We sell bench instruments and tips to research and clinical laboratories, and we need a single-channel, adjustable air-displacement hand pipette for 2 to 20 µL.
Users work it one-handed all day, so a light thumb and an easy reading matter as much as accuracy.

1. Volume: 30,000 a year.
2. It delivers any volume from 2 to 20 µL, within ±0.2 µL at 20 and ±0.15 µL at 2. Laboratories can recalibrate it themselves.
3. The set volume shows in figures, readable to 0.05 µL, without batteries. Going from 2 to 20 µL takes no more than 20 turns.
4. The setting locks and frees within a quarter turn. Locked, it holds against a stray twist of 150 N mm while pipetting goes on.
5. The thumb needs at most 10 N to the measured stop. Beyond it, at least 5 µL more air clears the last drop. That stage starts at twice the force or more, and never needs over 25 N.
6. It takes our present tips. Their seat tapers from 5.85 to 5.5 mm over 7.8 mm, then a shoulder, then a nose 3.8 to 3.2 mm across and 9.7 mm long. A tip goes on at about 9 N and comes off at about 4.5 N.
7. The same thumb throws the tip off with 12 N or less, pushing its rim past the seat's end.
8. Without a tip, the lowest 40 mm enters a 10 mm opening.
9. At most 290 mm long at any setting, and 140 g. It hangs on the finger without being gripped, and on magnetic hangers.
10. Both thumb controls take a hard push of 30 N, and the tip end 40 N. It survives a fall of 0.8 m.
11. The outside is wiped with water or isopropanol. Whatever enters the user's tubes comes off without tools and bears steam at 121 °C for 20 minutes.

We are an instrument maker with machining, sheet-metal, moulding and assembly departments, and regular suppliers of castings, extrusions, wire forms, rubber, electronics, plating, printing and standard hardware.

# The design

**1. What 0.15 µL means in millimetres**

The tightest demand is ±0.15 µL at the lowest setting. A 3 mm piston has an area of 7.07 mm², so that error is 0.02 mm of stroke, too fine for moulded stops. A 1.28 mm piston has 1.287 mm², and the same error is 0.12 mm. Its stroke for 20 µL is 16 mm, which a thumb manages. I take 1.28 mm.

It sweeps 1.287 × 16 = 20.6 µL. The surplus goes into stretching the air between piston and liquid. The shaft's bore holds about 440 µL, so I keep it as narrow as a moulding pin allows.

**2. One turn, one microlitre**

The lower stop is the fixed zero, and the upper stop moves. The thumb button turns a rod whose 4.5 mm hexagon slides in a hollow volume screw. The screw carries the upper stop.

- An M8 × 0.5 thread would give 0.64 µL a turn, or 28 turns from 2 to 20 µL. The limit is 20.
- An M8 × 0.8 thread gives 1 µL a turn and 18 turns, and drives a decimal counter directly.

The screw is brass and runs in a PBT-GF30 inner cylinder, with at least 8 mm of thread engaged. The stroke spring pushes the rod up against the stop, which takes the backlash out of the thread. A circlip ends the travel at 21 µL, and a shoulder ends it 0.2 turn below zero.

For calibration, the upper stop is a plug on an M6 × 0.5 thread in the screw: 0.64 µL a turn. The button pulls off by hand and a tubular key turns the plug. An O-ring squeezed 20% holds it.

**3. Reading 0.05 µL without a battery**

A scale beside the screw would show 0.05 µL as 0.04 mm, which nobody can read. Three wheels with pad-printed figures solve this; the print isn't in the model yet. The lowest is keyed to the screw and has 50 ticks of 0.02 µL, 0.97 mm apart on a 15.4 mm drum. Once a turn, two teeth move an 8-tooth pinion a quarter turn, which moves the next 20-tooth wheel a tenth. Wheels are acetal and pinions nylon, so unlike plastics run together.

**4. A lock that doesn't disturb the setting**

A set screw from the side would push the volume screw off centre. Instead a four-fingered acetal collet surrounds it, held from turning by two dogs. A knob on an M18 × 2 thread closes the fingers with a 15° cone. Sixty degrees lowers the knob 0.33 mm and closes the fingers 0.09 mm in radius. The rod slides inside the screw whether it is locked or not.

**5. Two stops the thumb can tell apart**

With G = 70 GPa, the stroke spring (0.7 mm wire, 10.1 mm mean diameter, 11 coils) has 0.185 N/mm. At zero it is compressed 32 mm: 5.9 N.

The lower stop is itself movable. A blow-out spring of 0.65 N/mm (1 mm wire, 15 mm mean diameter, 4 coils), compressed 15.5 mm, holds it against the cylinder with 10 N. More force moves it 5 mm onto a shoulder in the handle, for 1.287 × 5 = 6.4 µL. There the stroke spring gives 6.9 N, the blow-out spring 13.3 N and a new seal up to 2.6 N: 22.8 N. Springs 10% stiffer make it 20.2 × 1.1 + 2.6 = 24.8 N, too close to the limit of 25 N to rely on. Three coils with the same hold would reach 23.7 N, and springs only 7% stiffer would pass the limit. A ring magnet in the stop attracts a steel washer on the rod, so that the force dips just before zero. A thread sets the magnet's gap, because its pull must stay below the stroke spring's force.

**6. Sealing a thin piston without grease**

An O-ring running directly on the piston would need grease that someone must renew. I use a polyethylene seal with a land only 0.3 mm long, 0.005 to 0.03 mm tight on the polished piston. An O-ring sits over the land, and the stroke spring wedges it into a cone in the shaft. This closes the outside and follows the land's wear.

**7. A lower end that can be steamed**

The shaft is PVDF, about 5.7 cm³ and 10 g. In stainless steel it would weigh 45 g and bring the pipette to about 159 g. A hand-tightened nut on an M19 × 1 neck holds it. Seal and O-ring stay on the piston when it comes off.

**8. Throwing the tip off**

A sleeve round the whole shaft would have to clear the 24 mm nut. A pushrod down the back of the handle, with a 0.6 mm stainless arm curving in to a collar, leaves the nut reachable. Travel is 9 mm, 1.2 mm past the seat's end. A spring clip snaps the arm to the pushrod, and a pinch frees it.

**9. The handle**

Two shells would put a joint through the neck's thread and the guiding bores. One PC-ABS moulding, open at the top, takes the whole metering unit as a cartridge. A hook rests on the finger, and a plated steel disc under it meets magnetic hangers.

**10. Making it at 30,000 a year**

- Injection moulding: handle, window, nut, shaft, seal retainer, inner cylinder, wheels and pinions, lock sleeve, collet and knob, bottom stop, magnet holder and buttons. Inside walls taper for long cores. Jaws form the external threads, and unscrewing cores the internal ones. The metering thread is tapped afterwards.
- Shaft: parted at the flange, so no line crosses the tip seat.
- Turning: volume screw, plug, rods, bush and seal. The plunger rod's guide diameters are ground.
- Piston: cut wire, ground centreless and polished; its cap is moulded over it.
- Stamping: arm, clip, hook disc and washer.
- Bought: magnet, O-rings, circlip, E-clip, pins and screws. Springs are coiled to drawing.

**11. Order of assembly**

1. Fit bush, magnet and friction ring to the holder, screw it into the bottom stop and set the gap.
2. Put hook disc, window, blow-out spring and bottom stop into the handle.
3. On the bench, build screw, plug and circlip into the cylinder. Add axle, wheels and pinions, phased in plain sight.
4. Add the lock unit with two screws, then the rod from below and the button from above.
5. Slide this cartridge into the handle and fix it with one screw from below.
6. Fit pushrod with E-clip, ejector spring and button.
7. Fit piston, stroke spring, retainer, seal, O-ring, shaft and nut.
8. Snap on the arm, leak-test, and calibrate by weighing water.

**12. Check against the brief**

| Need | Verdict |
|---|---|
| 30,000 a year | Processes suit it; not costed |
| ±0.2 and ±0.15 µL | To be tested |
| User calibration | Met: button off by hand, then a key (still to be drawn) |
| Reading, turns | Met: 0.02 µL, 18 turns (figures still to be added) |
| Lock within a quarter turn | Met: 60° |
| Holds 150 N mm | To be tested; estimate 200 to 400 N mm |
| 10 N to first stop | Met by calculation: 5.9 N spring + up to 2.6 N friction in a new seal = 8.5 N, magnet ignored; with a spring 10% stiffer, only if the friction, to be measured, stays under 3.5 N |
| Blow-out | Volume met: 6.4 µL. Forces not shown: nominally from 18.5 N, 2.2 times the first stop, up to 22.8 N, but springs 10% off can give 1.99 times or 24.8 N. Both springs need a closer tolerance: within 5%, they give at least 2.0 times and at most 23.8 N |
| Tip fitting | Met in size; forces to be tested |
| Ejection | Met by calculation: 4.6 N spring + 4.5 N tip = 9.1 N, which leaves 2.9 N for friction in the guides, still to be measured; the collar goes 1.2 mm past the seat |
| 10 mm opening | Met: about 9 mm across over arm and collar, with the ejector down |
| Length, mass | Met: 260 mm at the top stop, 124 g |
| Hanging | Hook and disc provided; magnetic hold to be tested |
| 30 N on the plunger | Met: about 11 MPa where the button sits on the rod's shoulder; PC-ABS yields near 50 MPa |
| 30 N on the ejector | Met on its end stop: 30 N / 15 mm² of ledge = 2 MPa; to be tested with a jammed tip, see below |
| 40 N on the tip end | Met for a straight push on a fitted tip: 40 / 22 mm² = 1.8 MPa above the tip's shoulder, against about 50 MPa for PVDF, and the stem buckles only above 100 N; a slanting push to be tested |
| 0.8 m fall | To be tested |
| Steam | Shaft, arm and clip come off by hand and their materials suit it; fit after cycling to be tested |
| Isopropanol | To be tested |

Weak spots, which stay open:

- If a tip jams, about 27 N acts 20 mm from the arm's section. Without side support from the shaft that is about 500 MPa, and soft stainless would bend. Normal ejection gives about 85 MPa. But the shaft stands inside the collar, which would swing 9 mm if free and touches after 0.2 mm. Arm and shaft bend 1.9 and 0.2 mm per newton there, so the shaft pushes back with (9 - 0.2) / 2.1 = 4.2 N, 97 mm below the arm's upper bend. That leaves 27 × 20 - 4.2 × 97 = 133 N mm, or about 130 MPa, and soft 304 yields at 205 MPa or more. The arm stays as it is, but 30 N against a jammed tip has to be tested.
- The plug corrects an offset but not the slope, which rests on the piston's diameter. There 0.006 mm already costs 0.2 µL at 20, so the piston needs a tolerance well inside that.
- The dead air is large for 2 µL: warming it by 0.1 K moves 0.15 µL. Measure the drift in a warm hand, and fill out the bore with an insert if it is too much.
- Seal and piston meet vapour but are not steamed. The buyer must say whether wiping or replacing them will do.
- The PC-ABS nut and neck stay under tension while alcohol reaches them, which can crack them. Unless they pass a wipe test under tension, their plastic must change.

design.py (build123d, millimetres) builds the pieces and their assembly, and ends with product, the parts list, where each made piece names the folder of its shop programs. Its other words: bodies: what moves as one, the first standing still; joins: how the copies of a body hold; joints: a tree, each at 0 in the pose drawn; after: joints that move first; holds_by: the pair that keeps a setting, or hand, or load; flexible: thin and springy; stops: copies that meet at the end of a range; couples: gears, screws, belts and cables; followers: pushed along until they touch; springs: their two ends; order: each copy with the way it comes from, and how far; show: about six seconds of the product at work; stands: false if it is held, hung or bolted down; pushed: stays until it is moved on; yearly: how many are made in a year; spec: the ratings, loads, sizes and flows of such a product; tolerances: datums, sizes and fits that matter, by piece. Part 1 of 2:

FILE: design.py
"""Single-channel air-displacement pipette, 2-20 µL.

Pipette frame: z along the plunger from the handle's bottom face, +x toward the hook."""
import math
from functools import cache

from build123d import *


DRAFT = math.tan(math.radians(0.6))
GATE_FLAT = 0.4  # keeps a gate's stub inside a flange's circle
ROLL, AXIS_HEIGHT = 22, 14.6

# Metering: one turn sets 1 µL; 1.28 x 16 sweeps 20.6 µL, and the excess goes into stretching the dead air
PISTON_D, PISTON_L, LEAD, FULL, LOW_STOP, TOP_STOP, SETTING = 1.28, 52, 0.8, 20, -0.2, 21, 5
STROKE, LIFT, BLOWOUT, EJECT, UNLOCK = FULL * LEAD, SETTING * LEAD, 5, 9, 60

# Handle
NOSE_R, BACK_R, BACK_X, BACK_TAPER, WALL = 12, 6, -18, 0.017, 2
TOP, NOTCH_X, NOTCH_Z, NOTCH_LEAN, FLARE_Z, FLARE = 103, -10.5, 94.5, 0.06, 83, 9
HOOK = [  # x, half width, underside, top
    (-12, 10.8, 100.5, 103), (-7, 13, 100.5, 103), (-2, 14.5, 100.5, 103), (3, 15.4, 100.2, 102.9), (8, 15.8, 99.7, 102.6), (13, 15.2, 99, 102),
    (18, 13.3, 98.1, 101.2), (23, 11.2, 97.1, 100.3), (27.8, 10.1, 95.5, 99.1), (32, 9.8, 93.4, 97.5), (35.2, 9.8, 90.7, 95.5), (37.4, 9.8, 87.9, 93.3),
    (38.8, 9.8, 85.7, 91.2), (39.8, 9.5, 84.7, 89.1), (40.4, 8.8, 84.8, 87.3), (40.7, 7.8, 85.3, 86.3)]
DISC_D, DISC_T, DISC_X, DISC_Z, DISC_TILT = 10, 0.6, 28.5, 95, 23
OVAL_X, OVAL_Z, OVAL_L, OVAL_W, OVAL_LINE, OVAL_DEPTH = -1, 51, 48, 18.5, 0.6, 0.25
LABEL_Z, LABEL_H, LABEL_W, LABEL_DEPTH = 4, 7, 15, 0.6
WINDOW_Z, WINDOW_H, WINDOW_W, OPENING_W, WINDOW_LAP, PANE = 49, 19.5, 6.4, 4.8, 2, 1
NECK_D, NECK_PITCH, NECK_L, NECK_BORE = 19, 1, 8, 14.2
FLOOR_Z, SEAT_Z, DECK_Z, SPRING_POCKET, STOP_POCKET = 2, 16.5, 22.5, 17, 18.9
BUTTON_WALL, LEDGE_Z = 1.6, 77
FIXING_D, FIXING_L, FIXING_HEAD, PILOT_D, FOOT_X, POST_X, POST_Y = 2, 8, 3.8, 1.6, -13.4, -14.8, 3.25  # thread-forming screws

# Nut and shaft
NUT_GAP, NUT_END, NUT_R, NUT_END_R, FLUTES = 0.3, -16.3, 12, 9.9, 8
FLANGE_D, FLANGE_T, CHAMBER_D, RETAINER_Z = 17.6, 2, 12, -29
BARREL_D, BARREL_END, MID_D, MID_END, STEM_D = 16, -31.7, 9.6, -65, 6.5
SEAT_D, SEAT_END_D, SEAT_END, TIP_D, TIP_END_D, TIP_END = 5.85, 5.5, -110.3, 3.8, 3.2, -120
BORE_TOP, BORE_END = 3.7, 1.1  # as narrow as the core pin allows

# Cartridge
CYLINDER_D, CYLINDER_BORE, BOSS_D, BOSS_H, SPIGOT_D, SPIGOT_H, PLATE_T = 19.6, 16, 13, 6.6, 11, 1.5, 2
STOP_FLANGE, STOP_DROP, STOP_H, STOP_BORE, STOP_FLOOR = 2, 4.5, 9, 10.6, 3.9
HOLDER_D, HOLDER_PITCH, HOLDER_H, HOLDER_SHANK, SLOT_W, SLOT_H = 9, 0.75, 8, 5.3, 1.2, 0.8
MAGNET_D, MAGNET_BORE, MAGNET_T, BUSH_D, BUSH_L, BUSH_Z = 8, 4, 1.5, 5.4, 4, 2.3
PULL_D, PULL_T, PULL_BORE, PULL_GAP = 13, 2, 4, 0.8
CIRCLIP_D, CIRCLIP_GROOVE, CIRCLIP_T, CIRCLIP_Z, GROOVE_W = 7, 6.7, 0.8, 0.6, 0.9  # DIN 471
SCREW_D, SCREW_L, THREAD_D, RELIEF_D, RELIEF_L, SCREW_BORE, SOCKET_L, KEY_W, KEY_R = 8.5, 60, 8, 6.9, 2, 5.5, 12, 2, 3.6
PLUG_D, PLUG_PITCH, PLUG_L, PLUG_SLOT, PLUG_TAPPED = 6, 0.5, 9, 1, 11.5
BRAKE_D, BRAKE_Z, BRAKE_W, BRAKE_BORE, BRAKE_DEPTH = 4.5, 5.7, 1.3, 6.1, 5  # the plug's O-ring, squeezed 20%
GUIDE_D, ROD_D, HEX, ROD_TAIL, ROD_NOSE = 3.5, 3.45, 4.5, 33, 47
SQUARE, SQUARE_L, SQUARE_HUB, NICK_D, NICK_W, NICK_DROP, FINGER_TIP = 2.5, 13.5, 5.5, 1.8, 1.2, 1.5, 1.7
SOCKET = HEX + 0.1
STOP_Z = SEAT_Z - STOP_FLANGE
HOLDER_Z = STOP_Z - STOP_DROP
ZERO_Z = HOLDER_Z + STOP_H
CEILING_Z = ZERO_Z + TOP_STOP * LEAD + PULL_T + PULL_GAP + CIRCLIP_Z + CIRCLIP_T
PLATE_Z = CEILING_Z + WALL
WHEEL_Z = PLATE_Z + BOSS_H
NUT_TOP = WHEEL_Z + SPIGOT_H
PULL_Z = ZERO_Z + LIFT
HEX_Z = PULL_Z + PULL_T
SCREW_Z = HEX_Z + PULL_GAP
SHOULDER = NUT_TOP + (SETTING - LOW_STOP) * LEAD - SCREW_Z
PLUG_Z = SCREW_Z + SCREW_L - PLUG_L - 1
HEX_L = PLUG_Z - HEX_Z
ROD_END = HEX_Z - ROD_TAIL

# Counter: 20 teeth on the wheels, 8 on the pinions, 2 carry. The end float is less than the gap between the levels
MODULE, WHEEL_TEETH, PINION_TEETH, WHEEL_TIP, PINION_TIP = 0.7, 20, 8, 7.45, 3.45
DRUM_R, DRUM_Z, DISC_LEVEL, CARRY_LEVEL, WHEEL_H, LEVEL_GAP, END_FLOAT = 7.7, 1.3, 4.8, 6.15, 7.5, 0.4, 0.25
WHEEL_BORE, HUB_L, KEY_Z, DRUM_FLAT = 10.8, 24.3, 19.5, 0.15
AXLE_D, AXLE_L, AXLE_Z, PINION_HUB = 1.5, 24, PLATE_Z + 2.5, 3.2
AXLE_X = -MODULE * (WHEEL_TEETH + PINION_TEETH) / 2
PINION_Z = DRUM_Z - LEVEL_GAP
CARRIED = 180 + 360 / WHEEL_TEETH  # where the carry teeth stand when a wheel reads 0

# Lock and plunger button
SLEEVE_Z, SLEEVE_FLOOR, TAIL_T, FLANK_X, SPINE_X, SPINE_Z = WHEEL_Z + 3 * WHEEL_H + END_FLOAT, 2, 2.5, -4.5, -12.6, 92
KNOB_D, KNOB_PITCH, CONE_R, CONE_SLOPE = 18, 2, 5.2, math.tan(math.radians(15))
KNOB_THREAD_Z, COLLET_H, COLLET_GRIP, DOG_Y, DOG_W, DOG_T = TOP - KNOB_D, 7.2, 2.5, 6.6, 2.2, 1.7
KNOB_Z, KNOB_R, WING_R, WING_W, WING_H = TOP + 0.5, 11.5, 14, 3.6, 7.5
LIP_Z, LIP_FACE = 100, Plane((5, 0, TOP), z_dir=(0.13, 0, 1))
COLLET_Z = SLEEVE_Z + SLEEVE_FLOOR
PIN_D, PIN_L, PIN_X, PIN_Z = 2, 6, -6.45, COLLET_Z + 2.9
HEAD_Z, HEAD_R, HEAD_H, HEAD_TEETH, BUTTON_R, BUTTON_L, CAP_R = 122, 10.5, 3.6, 24, 6.2, 30.5, 8.5
WEB_Z, SQUARE_HOLE = PLUG_Z + ROD_NOSE - SQUARE_L - HEAD_Z, SQUARE + 0.06

# Ejector
PUSHROD_X, PUSHROD_D, PUSHROD_Z, PUSHROD_L = -18.5, 3, -4.5, 110
LATCH_Z, LATCH_NECK, LATCH_PLAY, NECK_RUN, NECK_TAPER = -2.5, 1.9, 0.4, 1.5, 10
ECLIP_GROOVE, ECLIP_T, HUB_Z = 1.9, 0.5, 98.5
THUMB_X, THUMB_TOP, THUMB_SLOPE = -13, 108.5, 12
ARM_T, COLLAR_BORE, COLLAR_Z, COLLAR_H, SEAM = 0.6, 6.3, -102.5, 5.5, 0.1
CLIP_T, CLIP_BEND = 0.4, 1.6
ARM_TOP = DECK_Z - WALL - ECLIP_T
ARM_X = PUSHROD_X - CLIP_T + (COLLAR_BORE - PUSHROD_D) / 2
ARM_PATH = [(ARM_X, ARM_TOP), (ARM_X, -6), (-2.5, -42), (-2.5, -65), (-0.55, -75), (0, -96), (0, COLLAR_Z)]
COLLAR_EDGE = [(x, COLLAR_Z + COLLAR_H + rise) for x, rise in ((-1.1, 4.8), (0, 2.8), (1.8, 1.2), (3.8, 0))]

# Arm clip, with x from the pushrod's axis
SPINE_W, EYE_L, EYE_WRAP, EYE_TAIL, SADDLE_TOP, SADDLE_Z, LEAF_W = 0.5, 3.5, 150, 0.5, 15.9, 11.3, 2.5
LEAF_Z, LEAF_BACK, LEAF_FRONT, LEAF_PRELOAD = 10.5, -0.9, 0.7, 1.8
CROSS_H, CROSS_GAP, CROSS_ANGLE, CROSS_L, CROSS_NARROW = 2.4, 0.6, 80, 3.5, 2.3
TAB_Z, TAB_ANGLE, TAB_L = -3.7, 50, 0.6
CLIP_R = CLIP_BEND + CLIP_T / 2
LEAF_X, LEAF_Y, LEAF_END = CLIP_BEND - PUSHROD_D / 2, SPINE_W / 2 + CLIP_R, LATCH_Z + LATCH_PLAY
LEAF_ANGLE = math.degrees(math.asin((LEAF_Y - (CLIP_T + LATCH_NECK) / 2) / (LEAF_Z - LEAF_END)))
CROSS_Z = (LEAF_END, LEAF_END + CROSS_H + CROSS_GAP)

# Piston cap, seal and springs: wire, outside, active coils, free length, fitted length
CAP_SOCKET, CAP_FLANGE, CAP_FLOOR, RETAINER_T = 4.5, 3, 2, 1.5
SEAL_D, SEAL_FLANGE, SLEEVE_D, SLEEVE_L, SEAL_BORE, SEAL_RELIEF, SEAL_LAND, SEAL_LEAD = 8, 1.2, 2.2, 0.9, 1.25, 1.3, 0.3, 0.5
RING_BORE, CORD, SQUEEZE, SEAT_SLOPE = 2, 1.5, 0.16, math.tan(math.radians(30))
SEAL_Z = RETAINER_Z - SEAL_FLANGE
RING_DROP = CORD * (1 - SQUEEZE) / 2
STROKE_SPRING = (0.7, 10.8, 11, 50.5, ROD_END + CAP_FLANGE - RETAINER_Z - RETAINER_T)
BLOWOUT_SPRING = (1, 16, 4, 28, STOP_Z - FLOOR_Z)
EJECTOR_SPRING = (0.5, 4.4, 42, 66.5, HUB_Z - PLATE_Z - PLATE_T)

BASE = (Align.CENTER, Align.CENTER, Align.MIN)


def half_section(*points):
    """The face through (radius, z) points, to be revolved."""
    return Face(Wire.make_polygon([(r, 0, z) for r, z in points]))


def polar(r, degrees):
    return r * math.cos(math.radians(degrees)), r * math.sin(math.radians(degrees))


def egg(z, nose, back):
    """The handle's outline at z: a round nose and a round back, joined by flat flanks."""
    flank = 90 + math.degrees(math.asin((nose - back) / -BACK_X))
    (nx, ny), (bx, by) = polar(nose, flank), polar(back, flank)
    with BuildSketch(Plane.XY.offset(z)) as outline:
        with BuildLine():
            ThreePointArc((nx, -ny), (nose, 0), (nx, ny))
            Line((nx, ny), (BACK_X + bx, by))
            ThreePointArc((BACK_X + bx, by), (BACK_X - back, 0), (BACK_X + bx, -by))
            Line((BACK_X + bx, -by), (nx, -ny))
        make_face()
    return outline.sketch.face()


def skin(z, under=0):
    return egg(z, NOSE_R + DRAFT * z - under, BACK_R + BACK_TAPER * z - under)


def lining(z, play=0):
    return egg(z, lining_r(z) - play, BACK_R - WALL + 0.1 + DRAFT * z - play)


def lining_r(z):
    return NOSE_R - WALL + DRAFT * z


def grip_section(z, turn=0):
    """A smooth outline of the grip; with turn, so many degrees up the blend under the hook."""
    rim, points = skin(z).outer_wire(), []
    start = rim.param_at_point((BACK_X - BACK_R - BACK_TAPER * z, 0, z))
    for k in range(48):
        p, way = rim @ ((start + k / 48) % 1), rim % ((start + k / 48) % 1)
        out = Vector(way.Y, -way.X) * math.copysign(1, way.Y * p.X - way.X * p.Y)
        front, rise = max(out.X, 0) ** 2, math.sin(math.radians(turn))
        side = 1.8 * min(max((p.X + 14) / 12, 0), 1) * (1 - math.cos(math.radians(turn))) ** 2
        p += out * (FLARE * front * (1 - math.cos(math.radians(turn))) + side * (1 - front) + DRAFT * rise * (TOP - z))
        points.append((p.X, p.Y, z + rise * (TOP - 1.4 - 0.185 * p.X - z)))
    return Wire([Edge.make_spline(points, periodic=True, parameters=list(range(49)))])


@cache
def grip():
    """The handle's outside: tapered grip, blend and finger hook."""
    with BuildPart() as outside:
        add(Solid.make_loft([grip_section(0), grip_section(FLARE_Z)], ruled=True))
        add(Solid.make_loft([grip_section(FLARE_Z, turn) for turn in range(0, 89, 8)]))
        split(bisect_by=Plane.XY.offset(TOP - 0.8), keep=Keep.BOTTOM)
        for x, half, under, top in HOOK:
            with BuildSketch(Plane.YZ.offset(x)):
                with Locations((0, (under + top) / 2)):
                    SlotOverall(2 * half, top - under)
        loft()
        with BuildSketch(Plane.XZ):  # notch for the ejector button
            Polygon((NOTCH_X, NOTCH_Z), (NOTCH_X + 10 * NOTCH_LEAN, NOTCH_Z + 10), (-30, NOTCH_Z + 10), (-30, NOTCH_Z), align=None)
        extrude(amount=20, both=True, mode=Mode.SUBTRACT)
    return outside.part


def scoop(play=0):
    """Cores out the hook's root; the sleeve's lip covers it."""
    with BuildPart() as hollow:
        for x, r, z in ((3, 7.5, 89), (6.5, 9.5, TOP + 1)):
            with BuildSketch(Plane.XY.offset(z)):
                with Locations((x, 0)):
                    Circle(r - play)
        loft()
    return hollow.part


@cache
def handle_room():
    """The handle's inside: spring pocket, socket for the cylinder, the open upper part and the ejector button's guide."""
    with BuildPart() as room:
        loft([lining(DECK_Z), lining(TOP + 2)])
        with BuildPart(mode=Mode.PRIVATE) as guide:
            loft([skin(LEDGE_Z, BUTTON_WALL), skin(TOP + 2, BUTTON_WALL)])
            split(bisect_by=Plane.YZ.offset(SPINE_X), keep=Keep.BOTTOM)
        add(guide.part)
        add(scoop())
        spring, stop, lower = SPRING_POCKET / 2, STOP_POCKET / 2, STOP_Z - BLOWOUT
        revolve(half_section((0, FLOOR_Z), (spring - 0.13, FLOOR_Z), (spring, lower), (stop, lower), (stop + 0.12, SEAT_Z - 1), (CYLINDER_D / 2 + 0.07, SEAT_Z - 0.3),
                             (CYLINDER_D / 2 + 0.18, DECK_Z - 0.4), (lining_r(DECK_Z) - 0.05, DECK_Z), (0, DECK_Z)), Axis.Z)
    return room.part


def nose_cone(under):
    return Solid.make_cone(NOSE_R - under, NOSE_R - under + DRAFT * TOP, TOP).rotate(Axis.Z, 180)


def front_pocket(z, height, width, depth):
    """A pocket in the handle's nose, its floor depth under the skin."""
    with BuildPart() as pocket:
        with BuildSketch(Plane.YZ.offset(6)):
            with Locations((0, z + height / 2)):
                RectangleRounded(width, height, 0.5)
        extrude(amount=10)
        add(nose_cone(depth), mode=Mode.SUBTRACT)
    return pocket.part


def disc_place():
    return Pos(DISC_X, 0, DISC_Z) * Rot(0, DISC_TILT, 0)


def make_handle():
    with BuildPart() as handle:
        add(grip())
        with Locations((0, 0, -NECK_L)):
            Cylinder(NECK_D / 2, NECK_L, align=BASE)
        add(handle_room(), mode=Mode.SUBTRACT)
        with Locations((0, 0, -NECK_L)):
            Cone(NECK_BORE / 2, NECK_BORE / 2 - 0.11, NECK_L + FLOOR_Z, align=BASE, mode=Mode.SUBTRACT)
        with BuildPart(mode=Mode.SUBTRACT):  # pocket for the ejector arm, up to the deck
            deck = DECK_Z - WALL
            loft([skin(0, BUTTON_WALL), egg(deck, NOSE_R - BUTTON_WALL - 0.25, BACK_R - BUTTON_WALL - 0.25)])
            Cone(NOSE_R - 0.25, NOSE_R, deck, align=BASE, mode=Mode.SUBTRACT)
            split(bisect_by=Plane((NOTCH_X, 0, 0), z_dir=(1, 0, DRAFT)), keep=Keep.BOTTOM)
        with Locations((PUSHROD_X, 0, deck)):
            Cylinder(PUSHROD_D / 2 + 0.125, WALL, align=BASE, mode=Mode.SUBTRACT)
        with Locations((FOOT_X, 0)):  # for the cartridge's screw and its driver
            Cone(FIXING_HEAD / 2 + 0.4, FIXING_HEAD / 2 + 0.2, deck, align=BASE, mode=Mode.SUBTRACT)
            Cylinder(FIXING_D / 2 + 0.15, DECK_Z, align=BASE, mode=Mode.SUBTRACT)
        add(front_pocket(LABEL_Z, LABEL_H, LABEL_W, LABEL_DEPTH), mode=Mode.SUBTRACT)
        add(front_pocket(WINDOW_Z - WINDOW_LAP, WINDOW_H + 2 * WINDOW_LAP, WINDOW_W, PANE + 0.05), mode=Mode.SUBTRACT)
        add(front_pocket(WINDOW_Z - WINDOW_LAP - GATE_FLAT, WINDOW_LAP, 3, PANE + 0.05), mode=Mode.SUBTRACT)  # room for the pane's gate
        add(front_pocket(WINDOW_Z, WINDOW_H, OPENING_W, WALL + 1), mode=Mode.SUBTRACT)
        with BuildPart(mode=Mode.SUBTRACT):  # oval border on both flanks
            with BuildSketch(Plane.XZ):
                with Locations((OVAL_X, OVAL_Z)):
                    Ellipse(OVAL_W / 2, OVAL_L / 2)
                    Ellipse(OVAL_W / 2 - OVAL_LINE, OVAL_L / 2 - OVAL_LINE, mode=Mode.SUBTRACT)
            extrude(amount=15, both=True)
            loft([skin(0, OVAL_DEPTH), skin(FLARE_Z, OVAL_DEPTH)], mode=Mode.SUBTRACT)
        with BuildSketch(Plane(disc_place()).offset(DISC_T)):
            with Locations((-0.13, 0)):
                Circle(DISC_D / 2 + 0.17)
        extrude(amount=2, dir=(0, 0, -1), mode=Mode.SUBTRACT)
    return handle.part


def make_hook_disc():
    with BuildPart() as disc:
        Cylinder(DISC_D / 2, DISC_T, align=BASE)
    return disc.part


def make_window():
    """Bonded all round on the ledge of the handle's recess."""
    with BuildPart() as window:
        add(front_pocket(WINDOW_Z - WINDOW_LAP + 0.1, WINDOW_H + 2 * WINDOW_LAP - 0.2, WINDOW_W - 0.2, PANE))
        add(nose_cone(0), mode=Mode.INTERSECT)
    return window.part


def make_nut():
    bore, thread_end, ledge = BARREL_D / 2 + 0.12, -NECK_L - NUT_GAP, -NECK_L - FLANGE_T
    with BuildPart() as nut:
        with BuildSketch(Plane.XZ):
            with BuildLine():
                Polyline((NUT_END_R - 0.5, NUT_END), (bore + 0.07, NUT_END), (bore, ledge), (FLANGE_D / 2 + 0.15, ledge), (FLANGE_D / 2 + 0.15, thread_end),
                         (NECK_D / 2, thread_end), (NECK_D / 2, -NUT_GAP), (NUT_R, -NUT_GAP))
                side = Spline((NUT_R, -NUT_GAP), (NUT_R - 0.45, -8.5), (NUT_END_R, NUT_END + 0.5), tangents=[(-0.02, -1), (-0.42, -1)])
                Line(side @ 1, (NUT_END_R - 0.5, NUT_END))
            make_face()
        revolve(axis=Axis.Z)
        with BuildPart(mode=Mode.PRIVATE) as flute:
            with BuildSketch(Plane.XZ):
                Ellipse(3.4, 9.5)
                split(bisect_by=Plane.YZ)
            revolve(axis=Axis.Z)
        with PolarLocations(NUT_R + 2.2, FLUTES):
            add(Pos(0, 0, -9) * Rot(0, 8, 0) * flute.part, mode=Mode.SUBTRACT)
    return nut.part


def make_shaft():
    """The O-ring's seat is a cone too steep to hold it: seal and ring come out on the piston, and the shaft is autoclaved bare."""
    top, flange, barrel = -NECK_L, -NECK_L - FLANGE_T, BARREL_D / 2
    mouth = SLEEVE_D / 2 + RING_DROP * (1 + 1 / SEAT_SLOPE)
    with BuildPart() as shaft:
        revolve(half_section(
            (CHAMBER_D / 2, top + 1.5), (NECK_BORE / 2 - 0.3, top + 1.5), (NECK_BORE / 2 - 0.12, top + 1), (NECK_BORE / 2 - 0.1, top), (FLANGE_D / 2, top), (FLANGE_D / 2 - 0.03, flange),
            (barrel, flange), (barrel - 0.25, BARREL_END), (MID_D / 2, BARREL_END - 2), (MID_D / 2 - 0.3, MID_END), (STEM_D / 2, MID_END - 1),
            (SEAT_D / 2, COLLAR_Z), (SEAT_END_D / 2, SEAT_END + 0.3), (SEAT_END_D / 2 - 0.3, SEAT_END), (TIP_D / 2, SEAT_END), (TIP_END_D / 2, TIP_END + 0.3), (TIP_END_D / 2 - 0.3, TIP_END),
            (BORE_END / 2, TIP_END), (BORE_TOP / 2, SEAL_Z - (mouth - BORE_TOP / 2) / SEAT_SLOPE), (mouth, SEAL_Z), (CHAMBER_D / 2 - 0.26, SEAL_Z)), Axis.Z)
        split(bisect_by=Plane.YZ.offset(FLANGE_D / 2 - GATE_FLAT), keep=Keep.BOTTOM)
        fillet([e for e in shaft.edges().filter_by(GeomType.CIRCLE) if abs(e.arc_center.Z - BARREL_END + 2) < 0.01], 1.5)
    return shaft.part


def make_seal():
    """The O-ring is stretched over the thin sleeve, right on the land. The stroke spring wedges the ring into the shaft's cone, so that it follows creep and wear."""
    bore, relief, land = SEAL_BORE / 2, SEAL_RELIEF / 2, SEAL_LAND - SLEEVE_L
    with BuildPart() as seal:
        revolve(half_section((bore, land), (bore, -SLEEVE_L), (SLEEVE_D / 2, -SLEEVE_L), (SLEEVE_D / 2, 0), (SEAL_D / 2, 0), (SEAL_D / 2, SEAL_FLANGE),
                             (relief + SEAL_LEAD, SEAL_FLANGE), (relief, SEAL_FLANGE - SEAL_LEAD), (relief, land + 0.6 * (relief - bore))), Axis.Z)
    return seal.part


def make_retainer():
    """Its bore guides the piston, and keeps side loads off the seal."""
    rim, guide = CHAMBER_D / 2 - 0.36, PISTON_D / 2 + 0.06
    with BuildPart() as retainer:
        revolve(half_section((guide, 0), (rim, 0), (rim, RETAINER_T), (4.6, RETAINER_T), (4.4, RETAINER_T + 2), (3.4, RETAINER_T + 2), (3.3, RETAINER_T), (1.2, RETAINER_T), (guide, 1)), Axis.Z)
        split(bisect_by=Plane.YZ.offset(rim - GATE_FLAT), keep=Keep.BOTTOM)
    return retainer.part


def piston_profile():
    """The groove keys it into its cap."""
    r, groove = PISTON_D / 2, PISTON_L - 2
    return [(r - 0.2, 0), (r, 0.2), (r, groove - 1.4), (r - 0.15, groove - 1.2), (r - 0.15, groove - 0.2), (r, groove), (r, PISTON_L - 0.2), (r - 0.2, PISTON_L)]


def make_piston():
    with BuildPart() as piston:
        revolve(half_section((0, 0), *piston_profile(), (0, PISTON_L)), Axis.Z)
    return piston.part


def make_piston_cap():
    """Moulded over the piston; z = 0 is the floor of the socket, in which the rod holds it square."""
    socket = GUIDE_D / 2 + 0.06
    with BuildPart() as cap:
        revolve(half_section((0, 0), (socket, 0), (socket + 0.04, CAP_SOCKET - 0.8), (socket + 0.6, CAP_SOCKET), (5.5, CAP_SOCKET), (5.5, CAP_FLANGE), (4.6, CAP_FLANGE), (4.4, 1),
                             (2.2, -1.8), (2, -7), (0, -7)), Axis.Z)
        with Locations((0, 0, -CAP_FLOOR - PISTON_L)):
            add(make_piston(), mode=Mode.SUBTRACT)
    return cap.part


def make_cylinder():
    """In the pipette's frame: the cartridge's chassis. It is the metering nut, carries the counter, and has four posts for the lock sleeve. One screw holds its foot on the handle's deck."""
    r, bore, top = CYLINDER_D / 2, CYLINDER_BORE / 2, PLATE_Z + PLATE_T
    with BuildPart() as cylinder:
        loft([lining(PLATE_Z, 0.13), lining(top, 0.1)])
        revolve(half_section((0, SEAT_Z), (r - 0.3, SEAT_Z), (r, SEAT_Z + 0.5), (r + 0.35, PLATE_Z), (BOSS_D / 2, top), (BOSS_D / 2 - 0.05, WHEEL_Z), (SPIGOT_D / 2, WHEEL_Z),
                             (SPIGOT_D / 2, NUT_TOP - 0.3), (SPIGOT_D / 2 - 0.3, NUT_TOP), (0, NUT_TOP)), Axis.Z)
        with BuildSketch(Plane.XY.offset(DECK_Z)):  # foot, tied to the tube by a rib
            with Locations((FOOT_X, 0)):
                Circle(2.05)
                Rectangle(4.5, 1.2, align=(Align.MIN, Align.CENTER))
        extrude(amount=PLATE_Z - DECK_Z, taper=-0.6)
        with BuildPart():  # posts on the flanks
            revolve(half_section((8.4, top), (10.25, top), (10, SLEEVE_Z), (8.65, SLEEVE_Z)), Axis.Z)
            with BuildSketch(Plane.XZ):
                Polygon((-3.5, top), (3.5, top), (3, SLEEVE_Z), (-3, SLEEVE_Z), align=None)
            extrude(amount=NOSE_R, both=True, mode=Mode.INTERSECT)
        with Locations((POST_X, POST_Y, top), (POST_X, -POST_Y, top)):
            Cone(2.3, 2.04, SLEEVE_Z - top, align=BASE)
        with Locations((AXLE_X, 0, top)):
            Cone(1.9, 1.6, WHEEL_Z + PINION_Z - top, align=BASE)
        with BuildSketch(Plane.YZ.offset(DRUM_R + 0.35)):  # pointer for the ticks
            Polygon((-0.9, top), (0.9, top), (0.6, WINDOW_Z), (0.15, WINDOW_Z + 0.6), (-0.15, WINDOW_Z + 0.6), (-0.6, WINDOW_Z), align=None)
        extrude(amount=1.2)
        revolve(half_section((0, SEAT_Z), (bore + 0.3, SEAT_Z), (bore, SEAT_Z + 0.3), (bore - 0.26, CEILING_Z), (THREAD_D / 2, CEILING_Z), (THREAD_D / 2, NUT_TOP), (0, NUT_TOP)),
                Axis.Z, mode=Mode.SUBTRACT)
        pilot = FIXING_L - 1
        with Locations((FOOT_X, 0, DECK_Z), (POST_X, POST_Y, SLEEVE_Z - pilot), (POST_X, -POST_Y, SLEEVE_Z - pilot)):
            Cylinder(PILOT_D / 2, pilot, align=BASE, mode=Mode.SUBTRACT)
        with Locations((AXLE_X, 0, AXLE_Z)):
            Cylinder(AXLE_D / 2 + 0.04, BOSS_H, align=BASE, mode=Mode.SUBTRACT)
        with Locations((PUSHROD_X, 0, PLATE_Z)):
            Cylinder(PUSHROD_D / 2 + 0.2, PLATE_T, align=BASE, mode=Mode.SUBTRACT)
    return cylinder.part


def make_fixing_screw():  # pan head for plastics, drawn without its recess
    r, head = FIXING_D / 2, FIXING_HEAD / 2
    with BuildPart() as screw:
        revolve(half_section((0, -FIXING_L), (0.2, -FIXING_L), (r, 1.6 - FIXING_L), (r, 0), (head, 0), (head, 0.95), (1.3, 1.65), (0, 1.65)), Axis.Z)
    return screw.part


def make_bottom_stop():
    r, flange, seat = CYLINDER_BORE / 2 - 0.13, STOP_POCKET / 2 - 0.15, STOP_DROP + STOP_FLANGE
    with BuildPart() as stop:
        revolve(half_section((HOLDER_D / 2, 0), (6.5, 0), (6.8, STOP_DROP), (flange, STOP_DROP), (flange, seat), (r, seat), (r - 0.03, STOP_H - 0.5), (r - 0.5, STOP_H),
                             (STOP_BORE / 2 + 0.3, STOP_H), (STOP_BORE / 2 + 0.02, STOP_H - 0.8), (STOP_BORE / 2 - 0.02, STOP_FLOOR), (HOLDER_D / 2, STOP_FLOOR)), Axis.Z)
        Box(CYLINDER_BORE, SLOT_W, SLOT_H, rotation=(0, 0, 90), align=BASE, mode=Mode.SUBTRACT)  # holds it while the holder is turned
        split(bisect_by=Plane.YZ.offset(flange - GATE_FLAT), keep=Keep.BOTTOM)
    return stop.part


def make_holder():
    """The bush lies loose in it, shut in by the magnet."""
    head, seat, pocket, bore = STOP_BORE / 2 - 0.12, HOLDER_H - MAGNET_T, MAGNET_D / 2 + 0.1, BUSH_D / 2 + 0.07
    with BuildPart() as holder:
        revolve(half_section((MAGNET_BORE / 2 + 0.4, 0), (HOLDER_D / 2, 0), (HOLDER_D / 2, HOLDER_SHANK), (head, HOLDER_SHANK), (head, HOLDER_H), (pocket, HOLDER_H),
                             (pocket, seat), (bore + 0.05, seat), (bore, BUSH_Z), (MAGNET_BORE / 2, BUSH_Z)), Axis.Z)
        Box(HOLDER_D + 1, SLOT_W, SLOT_H, align=BASE, mode=Mode.SUBTRACT)  # slot for setting the magnet's gap
        split(bisect_by=Plane.YZ.offset(head - GATE_FLAT), keep=Keep.BOTTOM)
    return holder.part


def make_tube(outer, bore, length):
    with BuildPart() as tube:
        Cylinder(outer / 2, length, align=BASE)
        Cylinder(bore / 2, length, align=BASE, mode=Mode.SUBTRACT)
    return tube.part


def make_bush():
    return make_tube(BUSH_D, GUIDE_D, BUSH_L)


def make_pull_piece():
    return make_tube(PULL_D, PULL_BORE, PULL_T)


def make_rod():
    """z = 0 is the hexagon's lower end. The square on top takes the dialling torque, and the button clicks into its nick."""
    r, seat, top = ROD_D / 2, PULL_BORE / 2 + 0.02, HEX_L + ROD_NOSE
    nick = top - NICK_DROP
    with BuildPart() as rod:
        with BuildSketch():
            RegularPolygon(HEX / 2, 6, major_radius=False)
        extrude(amount=HEX_L)
        revolve(half_section((0, -ROD_TAIL), (r - 0.4, -ROD_TAIL), (r, 0.4 - ROD_TAIL), (r, -PULL_T - 0.3), (seat, -PULL_T), (seat, 0), (0, 0)), Axis.Z)
        revolve(half_section((0, HEX_L), (r, HEX_L), (r, nick - NICK_W), (NICK_D / 2, nick - NICK_W), (NICK_D / 2, nick), (r, nick), (r, top - 1.2), (NICK_D / 2, top), (0, top)), Axis.Z)
        with BuildSketch(Plane.XY.offset(top - SQUARE_L)):
            Circle(ROD_D)
            Rectangle(SQUARE, SQUARE, mode=Mode.SUBTRACT)
        extrude(amount=SQUARE_L, mode=Mode.SUBTRACT)
    return rod.part


def make_volume_screw():
    """The shank's shoulder meets the cylinder just below zero. Only the shank has the keyway; its top has a fine straight knurl for the collet, drawn plain."""
    r, crest, end, start, relief = SCREW_D / 2, THREAD_D / 2, CIRCLIP_D / 2, CIRCLIP_Z + GROOVE_W, SHOULDER - RELIEF_L
    with BuildPart() as screw:
        revolve(half_section((SOCKET / 2, 0), (end, 0), (end, CIRCLIP_Z), (CIRCLIP_GROOVE / 2, CIRCLIP_Z), (CIRCLIP_GROOVE / 2, start), (end, start), (crest, start + 0.5),
                             (crest, relief), (RELIEF_D / 2, relief), (RELIEF_D / 2, SHOULDER), (r, SHOULDER), (r, SCREW_L - 0.4), (r - 0.4, SCREW_L),
                             (BRAKE_BORE / 2 + 0.25, SCREW_L), (BRAKE_BORE / 2, SCREW_L - 0.45), (BRAKE_BORE / 2, SCREW_L - BRAKE_DEPTH), (PLUG_D / 2, SCREW_L - BRAKE_DEPTH),
                             (PLUG_D / 2, SCREW_L - PLUG_TAPPED), (SCREW_BORE / 2, SCREW_L - PLUG_TAPPED), (SCREW_BORE / 2, SOCKET_L), (SOCKET / 2, SOCKET_L - 0.27)), Axis.Z)
        with BuildSketch():
            RegularPolygon(SOCKET / 2, 6, major_radius=False)
        extrude(amount=SOCKET_L, mode=Mode.SUBTRACT)
        with Locations((0, KEY_R + 1, SHOULDER)):
            Box(KEY_W, 2, SCREW_L, align=BASE, mode=Mode.SUBTRACT)
    return screw.part


def make_circlip():
    """Meets the cylinder's ceiling one turn above full volume."""  # DIN 471
    with BuildPart() as circlip:
        with BuildSketch():
            with Locations((0.3, 0)):
                Circle(CIRCLIP_GROOVE / 2 + 1.2)
            with Locations((-4.5, 1.6), (-4.5, -1.6)):
                RectangleRounded(2.8, 2.3, 1)
                Circle(0.6, mode=Mode.SUBTRACT)
            Circle(CIRCLIP_GROOVE / 2, mode=Mode.SUBTRACT)
            Rectangle(10, 0.9, align=(Align.MAX, Align.CENTER), mode=Mode.SUBTRACT)
        extrude(amount=CIRCLIP_T)
    return circlip.part


def make_plug():
    """The plunger's top stop. With the button pulled off, a tubular key turns it to calibrate; the O-ring in its groove keeps the setting."""
    with BuildPart() as plug:
        add(make_tube(PLUG_D, GUIDE_D, PLUG_L))
        chamfer(plug.edges().filter_by(GeomType.CIRCLE).group_by(SortBy.RADIUS)[-1], 0.3)
        with Locations((0, 0, BRAKE_Z)):
            add(make_tube(PLUG_D + 1, BRAKE_D, BRAKE_W), mode=Mode.SUBTRACT)
        with Locations((0, 0, PLUG_L - PLUG_SLOT)):
            Box(PLUG_D, PLUG_SLOT, PLUG_SLOT, align=BASE, mode=Mode.SUBTRACT)
    return plug.part


def tooth(teeth, tip, thick, flat):
    """One tooth along +x, in counter form: radial flanks and a rounded head."""
    pitch = MODULE * teeth / 2
    half, land, root = math.degrees(thick / 2 / pitch), math.degrees(flat / 2 / tip), pitch - 1.3 * MODULE
    with BuildSketch() as outline:
        with BuildLine():
            flank = Line(polar(root - 0.2, half), polar(pitch, half))
            head = TangentArc(flank @ 1, polar(tip, land), tangent=flank % 1)
            mirror(about=Plane.XZ)
            Line(head @ 1, polar(tip, -land))
            Line(flank @ 0, polar(root - 0.2, -half))
        make_face()
    return outline.sketch.face()


def wheel_tooth():
    return tooth(WHEEL_TEETH, WHEEL_TIP, 0.92, 0.5)


def wheel_body(drum_z):
    """From below: drum for the digits, locking disc with its notch, two carry teeth about +x."""
    step, ring = 360 / WHEEL_TEETH, MODULE * (WHEEL_TEETH / 2 - 1.2)
    with BuildPart() as wheel:
        revolve(half_section((0, 0), (ring, 0), (ring, DRUM_Z), (ring + 0.04, DISC_LEVEL), (ring, WHEEL_H), (0, WHEEL_H)), Axis.Z)
        with Locations((0, 0, drum_z)):
            Cylinder(DRUM_R, DISC_LEVEL - drum_z, align=BASE)
        with BuildSketch(Plane.XY.offset(DISC_LEVEL)):
            Circle(WHEEL_TIP)
            Polygon((0, 0), polar(9, -step / 2), polar(9, step / 2), align=None, mode=Mode.SUBTRACT)
        extrude(amount=CARRY_LEVEL - DISC_LEVEL, taper=0.8)
        with BuildSketch(Plane.XY.offset(DISC_LEVEL)):
            with PolarLocations(0, 2, -step / 2, 2 * step):
                add(wheel_tooth())
        extrude(amount=WHEEL_H - DISC_LEVEL - 0.1)
        split(bisect_by=Plane.YZ.offset(DRUM_R - DRUM_FLAT), keep=Keep.BOTTOM)  # for the gate's stub, between two digits
    return wheel.part


def make_drive_wheel():
    """Runs on the cylinder's spigot and in the sleeve's floor. Its long hub carries the number wheels, and has the key at its top."""
    hub, tip, bore, socket = WHEEL_BORE / 2 - 0.1, WHEEL_BORE / 2 - 0.27, SCREW_D / 2 + 0.1, SPIGOT_D / 2 + 0.08
    with BuildPart() as wheel:
        add(wheel_body(0))
        revolve(half_section((0, WHEEL_H), (hub, WHEEL_H), (tip, HUB_L - 0.5), (tip - 0.25, HUB_L), (0, HUB_L)), Axis.Z)
        revolve(half_section((0, 0), (socket, 0), (socket, SPIGOT_H + 0.3), (bore + 0.24, SPIGOT_H + 0.8), (bore, HUB_L), (0, HUB_L)), Axis.Z, mode=Mode.SUBTRACT)
        for ticks, length in ((10, DRUM_Z + 0.2), (50, DRUM_Z - 0.2)):  # 0.02 µL a tick, under the digits
            with BuildSketch():
                with PolarLocations(DRUM_R, ticks, -CARRIED):
                    Rectangle(0.35, 0.35, rotation=45)
            extrude(amount=length, mode=Mode.SUBTRACT)
        with Locations(Rot(0, 0, -CARRIED) * Pos(0, KEY_R + 0.65, KEY_Z)):
            Box(KEY_W - 0.1, 1.1, HUB_L - KEY_Z, align=BASE)
    return wheel.part


def make_number_wheel():
    with BuildPart() as wheel:
        add(wheel_body(DRUM_Z))
        with BuildSketch():
            with PolarLocations(0, WHEEL_TEETH, 180 / WHEEL_TEETH):
                add(wheel_tooth())
        extrude(amount=DRUM_Z)
        Cylinder(WHEEL_BORE / 2, WHEEL_H, align=BASE, mode=Mode.SUBTRACT)
    return wheel.part


def make_pinion():
    """Every second tooth is long, and rides on the locking disc."""
    long, short = DISC_LEVEL + LEVEL_GAP - PINION_Z, CARRY_LEVEL + LEVEL_GAP - PINION_Z
    with BuildPart() as pinion:
        Cylinder(PINION_HUB / 2, WHEEL_H, align=BASE)
        for start, phase in ((long, 45), (short, 0)):
            with BuildSketch(Plane.XY.offset(start)):
                Circle(MODULE * (PINION_TEETH / 2 - 1.3))
                with PolarLocations(0, PINION_TEETH // 2, phase):
                    add(tooth(PINION_TEETH, PINION_TIP, 0.8, 0.3))
            extrude(amount=WHEEL_H - start)
        Cylinder(AXLE_D / 2 + 0.07, WHEEL_H, align=BASE, mode=Mode.SUBTRACT)
    return pinion.part


def make_dowel(d, length):
    with BuildPart() as pin:
        Cylinder(d / 2, length, align=BASE)
        chamfer(pin.edges().filter_by(GeomType.CIRCLE), d / 10)
    return pin.part


def sleeve_bore(top=TOP):
    return half_section((0, COLLET_Z), (7.78, COLLET_Z), (7.9, KNOB_THREAD_Z - 1), (KNOB_D / 2, KNOB_THREAD_Z - 1), (KNOB_D / 2, top), (0, top))


def make_sleeve():
    """In the pipette's frame. Its spine fills the handle's notch. Two screws hold its tail on the cylinder's posts, and its floor shuts the counter in."""
    low, high, thrust = lining_r(SLEEVE_Z) - 0.08, lining_r(TOP) - 0.08, WHEEL_Z + PINION_Z + 2 * WHEEL_H + END_FLOAT
    with BuildPart() as sleeve:
        with BuildPart():
            loft([lining(SPINE_Z, 0.08), lining(TOP, 0.08)])
            split(bisect_by=Plane((SPINE_X, 0, TOP), z_dir=(1, 0, DRAFT)))
            extrude(lining(SLEEVE_Z, 0.15), TAIL_T, dir=(0, 0, 1))
            split(bisect_by=Plane.YZ.offset(FLANK_X), keep=Keep.BOTTOM)
        with Locations((0, 0, SLEEVE_Z)):
            Cone(low, high, TOP - SLEEVE_Z, align=BASE)
        with BuildPart():
            add(scoop(0.1))
            split(bisect_by=Plane.XY.offset(LIP_Z))
        split(bisect_by=Plane.XY.offset(TOP), keep=Keep.BOTTOM)
        split(bisect_by=LIP_FACE, keep=Keep.BOTTOM)
        with Locations((PIN_X - PIN_L, 0, SLEEVE_Z + TAIL_T)):  # boss for the stop pin
            Box(3, 2 * PIN_D, PIN_Z + PIN_D - SLEEVE_Z - TAIL_T, align=(Align.MIN, Align.CENTER, Align.MIN))
        revolve(sleeve_bore(), Axis.Z, mode=Mode.SUBTRACT)
        with Locations((AXLE_X, 0, thrust)):  # takes the axle, and keeps the pinions down
            Cone(1.72, 1.82, SLEEVE_Z - thrust, align=BASE)
            Cylinder(AXLE_D / 2 + 0.04, AXLE_Z + AXLE_L + 0.4 - thrust, align=BASE, mode=Mode.SUBTRACT)
            Cone(AXLE_D / 2 + 0.35, AXLE_D / 2, 0.5, align=BASE, mode=Mode.SUBTRACT)
        with BuildSketch(Plane.XY.offset(SLEEVE_Z)):  # for the drive wheel's hub and the collet's dogs
            Circle(WHEEL_BORE / 2 - 0.15)
            Rectangle(DOG_W + 0.1, 2 * DOG_Y + DOG_T + 0.4)
        extrude(amount=SLEEVE_FLOOR, mode=Mode.SUBTRACT)
        with BuildSketch(Plane.XY.offset(SLEEVE_Z)):  # for the screws and the ejector spring
            with Locations((POST_X, POST_Y), (POST_X, -POST_Y)):
                Circle(FIXING_D / 2 + 0.15)
            with Locations((PUSHROD_X, 0)):
                Circle(EJECTOR_SPRING[1] / 2 + 0.35)
        extrude(amount=TAIL_T, mode=Mode.SUBTRACT)
        with Locations((PIN_X, 0, PIN_Z)):
            Cylinder(PIN_D / 2, PIN_L, rotation=(0, -90, 0), align=BASE, mode=Mode.SUBTRACT)
    return sleeve.part


def make_collet():
    """Four fingers on a ring, keyed by two dogs. They drag lightly on the screw until the knob closes them on its knurl."""
    grip_r, ring = SCREW_D / 2 - 0.02, 7.6
    with BuildPart() as collet:
        revolve(half_section((grip_r + 0.25, 0), (ring, 0), (ring, 1.2), (CONE_R + 0.75, 1.2), (CONE_R + COLLET_GRIP * CONE_SLOPE, COLLET_H - COLLET_GRIP), (CONE_R, COLLET_H),
                             (grip_r, COLLET_H), (grip_r, COLLET_H - COLLET_GRIP)), Axis.Z)
        with Locations((0, 0, 1.2)):
            for angle in (45, -45):
                Box(16, 1.2, COLLET_H, rotation=(0, 0, angle), align=BASE, mode=Mode.SUBTRACT)
        with Locations((0, DOG_Y, -1.8), (0, -DOG_Y, -1.8)):
            Box(DOG_W, DOG_T, 1.8, align=BASE)
        split(bisect_by=Plane.YZ.offset(ring - GATE_FLAT), keep=Keep.BOTTOM)
    return collet.part


def make_knob():
    """In the pipette's frame: a hollow screw whose shallow cone closes the collet. Cone and thread are greased, the screw's shank is dry."""
    cone, grip_r, bore, foot = COLLET_Z + COLLET_H, CONE_R - 0.03, BUTTON_R + 0.25, COLLET_Z + 1.9
    with BuildPart() as knob:
        revolve(half_section((grip_r + 3.5 * CONE_SLOPE, cone - 3.5), (6.4, foot), (7.6, foot), (7.72, KNOB_THREAD_Z), (KNOB_D / 2, KNOB_THREAD_Z), (KNOB_D / 2, KNOB_Z), (KNOB_R, KNOB_Z),
                             (KNOB_R - 0.02, KNOB_Z + 1), (8, KNOB_Z + 2.5), (bore, KNOB_Z + 2.5), (bore - 0.24, cone + 0.9), (grip_r - 0.4 * CONE_SLOPE, cone + 0.4)), Axis.Z)
        with BuildSketch(Plane.XY.offset(foot)):  # notch for the stop pin, with as much room past locked
            Polygon((0, 0), *(polar(KNOB_D, 180 + turn) for turn in (-UNLOCK, 0, UNLOCK)), align=None)
            offset(amount=PIN_D / 2)
        extrude(amount=2.6, mode=Mode.SUBTRACT)
        with BuildPart(mode=Mode.PRIVATE) as wing:
            with BuildSketch(Plane.XY.offset(KNOB_Z)):
                with Locations((0, (WING_R + 8) / 2)):
                    SlotOverall(WING_R - 8, WING_W, rotation=90)
            extrude(amount=WING_H, taper=1)
            fillet(wing.edges().group_by(Axis.Z)[-1], 1.2)
        with PolarLocations(0, 2):
            add(wing.part)
    return knob.part


def finger_outline():
    """The button's square hole, and the fingers that taper above it, seen along x."""
    half = [(SQUARE_HOLE / 2, WEB_Z), (SQUARE_HOLE / 2, WEB_Z + SQUARE_HUB), (FINGER_TIP / 2, WEB_Z + SQUARE_L)]
    return Face(Wire.make_polygon([(0, side * y, z) for side in (1, -1) for y, z in half[::side]]))

def make_button():
    """z = 0 is the lower edge of the toothed rim. It sits on the rod's square, and two fingers click into the nick: it pulls off by hand for calibrating."""
    web, root, nick = WEB_Z, WEB_Z + SQUARE_HUB, WEB_Z + SQUARE_L - NICK_DROP
    inner, flat, barb = SCREW_D / 2 + 0.25, SQUARE_HOLE / 2, NICK_D / 2 + 0.05
    with BuildPart() as button:
        with BuildSketch(Plane.XZ):
            with BuildLine():
                Polyline((BUTTON_R, -6.5), (BUTTON_R - 0.23, -BUTTON_L), (inner + 0.17, -BUTTON_L), (inner, web), (0, web),
                         (0, root), (3, root), (3.1, web + 1.4), (inner, web + 1.4), (inner + 0.1, -6.3))
                TangentArc((inner + 0.1, -6.3), (CAP_R - 1, 0.2), tangent=(0.01, 1))
                Polyline((CAP_R - 1, 0.2), (CAP_R - 0.9, 1.6), (CAP_R, 1.6), (CAP_R, HEAD_H + 0.4), (HEAD_R - 0.8, HEAD_H + 0.4), (HEAD_R - 0.05, HEAD_H - 0.3), (HEAD_R, 0), (HEAD_R - 0.7, 0))
                TangentArc((BUTTON_R, -6.5), (HEAD_R - 0.7, 0), tangent=(0.01, 1))
            make_face()
        revolve(axis=Axis.Z)
        with Locations((0, 0, web)):
            Box(SQUARE_HOLE, SQUARE_HOLE, SQUARE_HUB, align=BASE, mode=Mode.SUBTRACT)
        with BuildPart():
            with BuildSketch(Plane.XZ):
                Polygon((flat, root), (flat + 0.95, root), (flat + 0.8, nick + 0.02), (flat, nick + 0.02), (barb, nick - 0.18), (barb, nick - 0.45), (flat, nick - 1.05), align=None)
                mirror(about=Plane.YZ)
            extrude(amount=flat, both=True)
            extrude(finger_outline(), SQUARE, both=True, mode=Mode.INTERSECT)
        with PolarLocations(HEAD_R + 0.3, HEAD_TEETH, 180 / HEAD_TEETH):
            Cone(0.8, 0.86, HEAD_H + 1, align=BASE, mode=Mode.SUBTRACT)
    return button.part


def make_button_cap():
    r = CAP_R - 0.12
    with BuildPart() as cap:
        with BuildSketch(Plane.XZ):
            with BuildLine():
                Polyline((r, 2.4), (r, 0.3), (r - 0.3, 0), (r - 1.3, 0), (r - 1.4, 1.4))
                TangentArc((0, 2.1), (r - 1.4, 1.4), tangent=(1, 0))
                Line((0, 2.1), (0, 3.4))
                TangentArc((0, 3.4), (r, 2.4), tangent=(1, 0))
            make_face()
        revolve(axis=Axis.Z)
    return cap.part


def thumb_face(inset):
    return Plane((THUMB_X, 0, THUMB_TOP - inset), z_dir=(-math.tan(math.radians(THUMB_SLOPE)), 0, 1))


def thumb_block(inset):
    """The ejector button's outside, or its inside inset by the wall."""
    foot = LEDGE_Z + EJECT
    nose, back = NOSE_R + DRAFT * LEDGE_Z - BUTTON_WALL - 0.2 - inset, BACK_R + BACK_TAPER * LEDGE_Z - BUTTON_WALL - 0.2 - inset
    with BuildPart() as block:
        loft([egg(foot, nose, back), egg(foot + 25, nose - 0.25, back - 0.25)])
        split(bisect_by=Plane((THUMB_X - inset, 0, foot), z_dir=(1, 0, DRAFT)), keep=Keep.BOTTOM)
        split(bisect_by=thumb_face(inset), keep=Keep.BOTTOM)
        if not inset:
            fillet(block.faces().sort_by(Axis.Z)[-1].edges(), 0.8)
    return block.part


def make_ejector_button():
    """In the pipette's frame. Acetal bears the press fit on the pushrod's knurl, and alcohol doesn't crack it."""
    with BuildPart() as button:
        add(thumb_block(0))
        add(thumb_block(1.2), mode=Mode.SUBTRACT)
        with Locations((PUSHROD_X, 0, HUB_Z)):
            Cone(2.45, 2.6, THUMB_TOP - HUB_Z, align=BASE)
            Cylinder(PUSHROD_D / 2 - 0.02, PUSHROD_Z + PUSHROD_L - HUB_Z, align=BASE, mode=Mode.SUBTRACT)
        split(bisect_by=thumb_face(0), keep=Keep.BOTTOM)
    return button.part


def make_pushrod():
    """From below: head and neck for the arm's clip, groove for the E-clip; the top's knurl is drawn plain."""
    r, neck, latch, groove = PUSHROD_D / 2, LATCH_NECK / 2, LATCH_Z - PUSHROD_Z, ARM_TOP - PUSHROD_Z
    with BuildPart() as rod:
        revolve(half_section((0, 0), (r - 0.7, 0), (r, 1.5), (r, latch), (neck, latch), (neck, latch + NECK_RUN), (r, latch + NECK_RUN + NECK_TAPER), (r, groove - 0.05),
                             (ECLIP_GROOVE / 2, groove - 0.05), (ECLIP_GROOVE / 2, groove + ECLIP_T), (r, groove + ECLIP_T), (r, PUSHROD_L - 0.4), (r - 0.4, PUSHROD_L), (0, PUSHROD_L)), Axis.Z)
    return rod.part


def make_e_clip():  # DIN 6799
    with BuildPart() as clip:
        add(make_tube(4.5, ECLIP_GROOVE, ECLIP_T))
        with BuildSketch():
            Polygon((0.75, 0), (1.3, 3), (-1.3, 3), (-0.75, 0), align=None)
        extrude(amount=ECLIP_T, mode=Mode.SUBTRACT)
    return clip.part


def arm_line():
    with BuildLine(Plane.XZ) as path:
        FilletPolyline(*ARM_PATH, radius=18)
    return Wire(path.line.edges())


def arm_outline(collar):
    """The arm seen from the side: the channel's edge, and the sweep out to the collar, whose points are given."""
    edge = [(ARM_X - 1.7, ARM_TOP), *((x - 1.7, z) for x, z in ARM_PATH[1:3]), *((x - 1.8, z) for x, z in ARM_PATH[3:5]), (-1.6, COLLAR_Z + COLLAR_H + 7.5)]
    with BuildSketch(Plane.XZ) as outline:
        with BuildLine():
            FilletPolyline(*edge, radius=18)
            Spline(edge[-1], *collar)
            Polyline(collar[-1], (collar[-1][0], COLLAR_Z), (-25, COLLAR_Z), (-25, ARM_TOP), edge[0])
        make_face()
    return outline.sketch.face()


def make_arm():
    """In the pipette's frame: a pressed channel that follows the shaft, rolled into a collar at its end."""
    with BuildPart() as arm:
        with BuildSketch(Plane.XY.offset(ARM_TOP)):
            with Locations((ARM_X, 0)):
                Circle(COLLAR_BORE / 2 + ARM_T)
                Circle(COLLAR_BORE / 2, mode=Mode.SUBTRACT)
        sweep(path=arm_line())
        extrude(arm_outline(COLLAR_EDGE), 5, both=True, mode=Mode.INTERSECT)
        with Locations((COLLAR_BORE / 2, 0, COLLAR_Z)):
            Box(3, SEAM, 2 * COLLAR_H, align=BASE, mode=Mode.SUBTRACT)
    return arm.part


def strip_section(start, heading, *runs):
    """The clip's strip seen along z: each run is a straight length, then a bend of so many degrees to the left."""
    with BuildSketch() as section:
        with BuildLine():
            for length, turn in runs:
                run = PolarLine(start, length, heading)
                if turn:
                    run = JernArc(run @ 1, run % 1, CLIP_R, turn)
                start, heading = run @ 1, heading + turn
        trace(line_width=CLIP_T)
    return section.sketch


def leaf_outline():
    """(x, z) down the leaf's front edge to its end, and up its back edge."""
    waist = CROSS_Z[1] + CROSS_H
    return [(LEAF_X + LEAF_W, LEAF_Z - 0.5), (LEAF_FRONT, waist), (LEAF_FRONT, LEAF_END), (LEAF_BACK, LEAF_END), (LEAF_BACK, waist), (LEAF_X, LEAF_Z - 0.5)]


def clip_half(cross_z):
    """Eye, saddle and leaf on the +y side; the leaf's arm crosses in front of the pushrod at cross_z, and ends in the tab on the -y side."""
    spine, bow = (LEAF_X - CLIP_R, 0), strip_section((LEAF_BACK, LEAF_Y), 0, (LEAF_FRONT - LEAF_BACK, -CROSS_ANGLE), (CROSS_L, TAB_ANGLE), (TAB_L, 0))
    bent = Vector(LEAF_FRONT, LEAF_Y - CLIP_R) + Vector(polar(CLIP_R, 90 - CROSS_ANGLE))
    with BuildPart() as leaf:
        extrude(Pos(0, 0, TAB_Z) * bow, cross_z - TAB_Z, dir=(0, 0, 1))
        split(bisect_by=Plane(bent, z_dir=polar(1, -CROSS_ANGLE)).offset(CROSS_NARROW))
        extrude(Pos(0, 0, cross_z) * bow, CROSS_H, dir=(0, 0, 1))
        with BuildSketch(Plane.XZ.offset(-LEAF_Y)):
            Polygon((LEAF_X, LEAF_Z + 0.05), (LEAF_X + LEAF_W, LEAF_Z + 0.05), *leaf_outline(), align=None)
        extrude(amount=CLIP_T / 2, both=True)
    with BuildPart() as half:
        extrude(Pos(0, 0, ARM_TOP - EYE_L) * strip_section(spine, 90, (SPINE_W / 2, -EYE_WRAP), (EYE_TAIL, 0)), EYE_L, dir=(0, 0, 1))
        extrude(Pos(0, 0, SADDLE_Z) * strip_section(spine, 90, (SPINE_W / 2, -90), (LEAF_W, 0)), SADDLE_TOP - SADDLE_Z, dir=(0, 0, 1))
        with Locations((spine[0], SPINE_W / 4, SADDLE_Z)):
            Box(CLIP_T, SPINE_W / 2, ARM_TOP - SADDLE_Z, align=BASE)
        with Locations((LEAF_X + LEAF_W / 2, LEAF_Y, LEAF_Z)):
            Box(LEAF_W, CLIP_T, SADDLE_Z - LEAF_Z, align=BASE)
        add(leaf.part.rotate(Axis((0, LEAF_Y, LEAF_Z), (1, 0, 0)), -LEAF_ANGLE))
    return half.part


def make_arm_clip():
    """Its eye slides up the pushrod, and two preloaded leaves drop behind the head. Their tabs cross over, so a pinch of about 3 N spreads the leaves."""
    with BuildPart() as clip:
        add(clip_half(CROSS_Z[0]))
        add(clip_half(CROSS_Z[1]).mirror(Plane.XZ))
    return clip.part
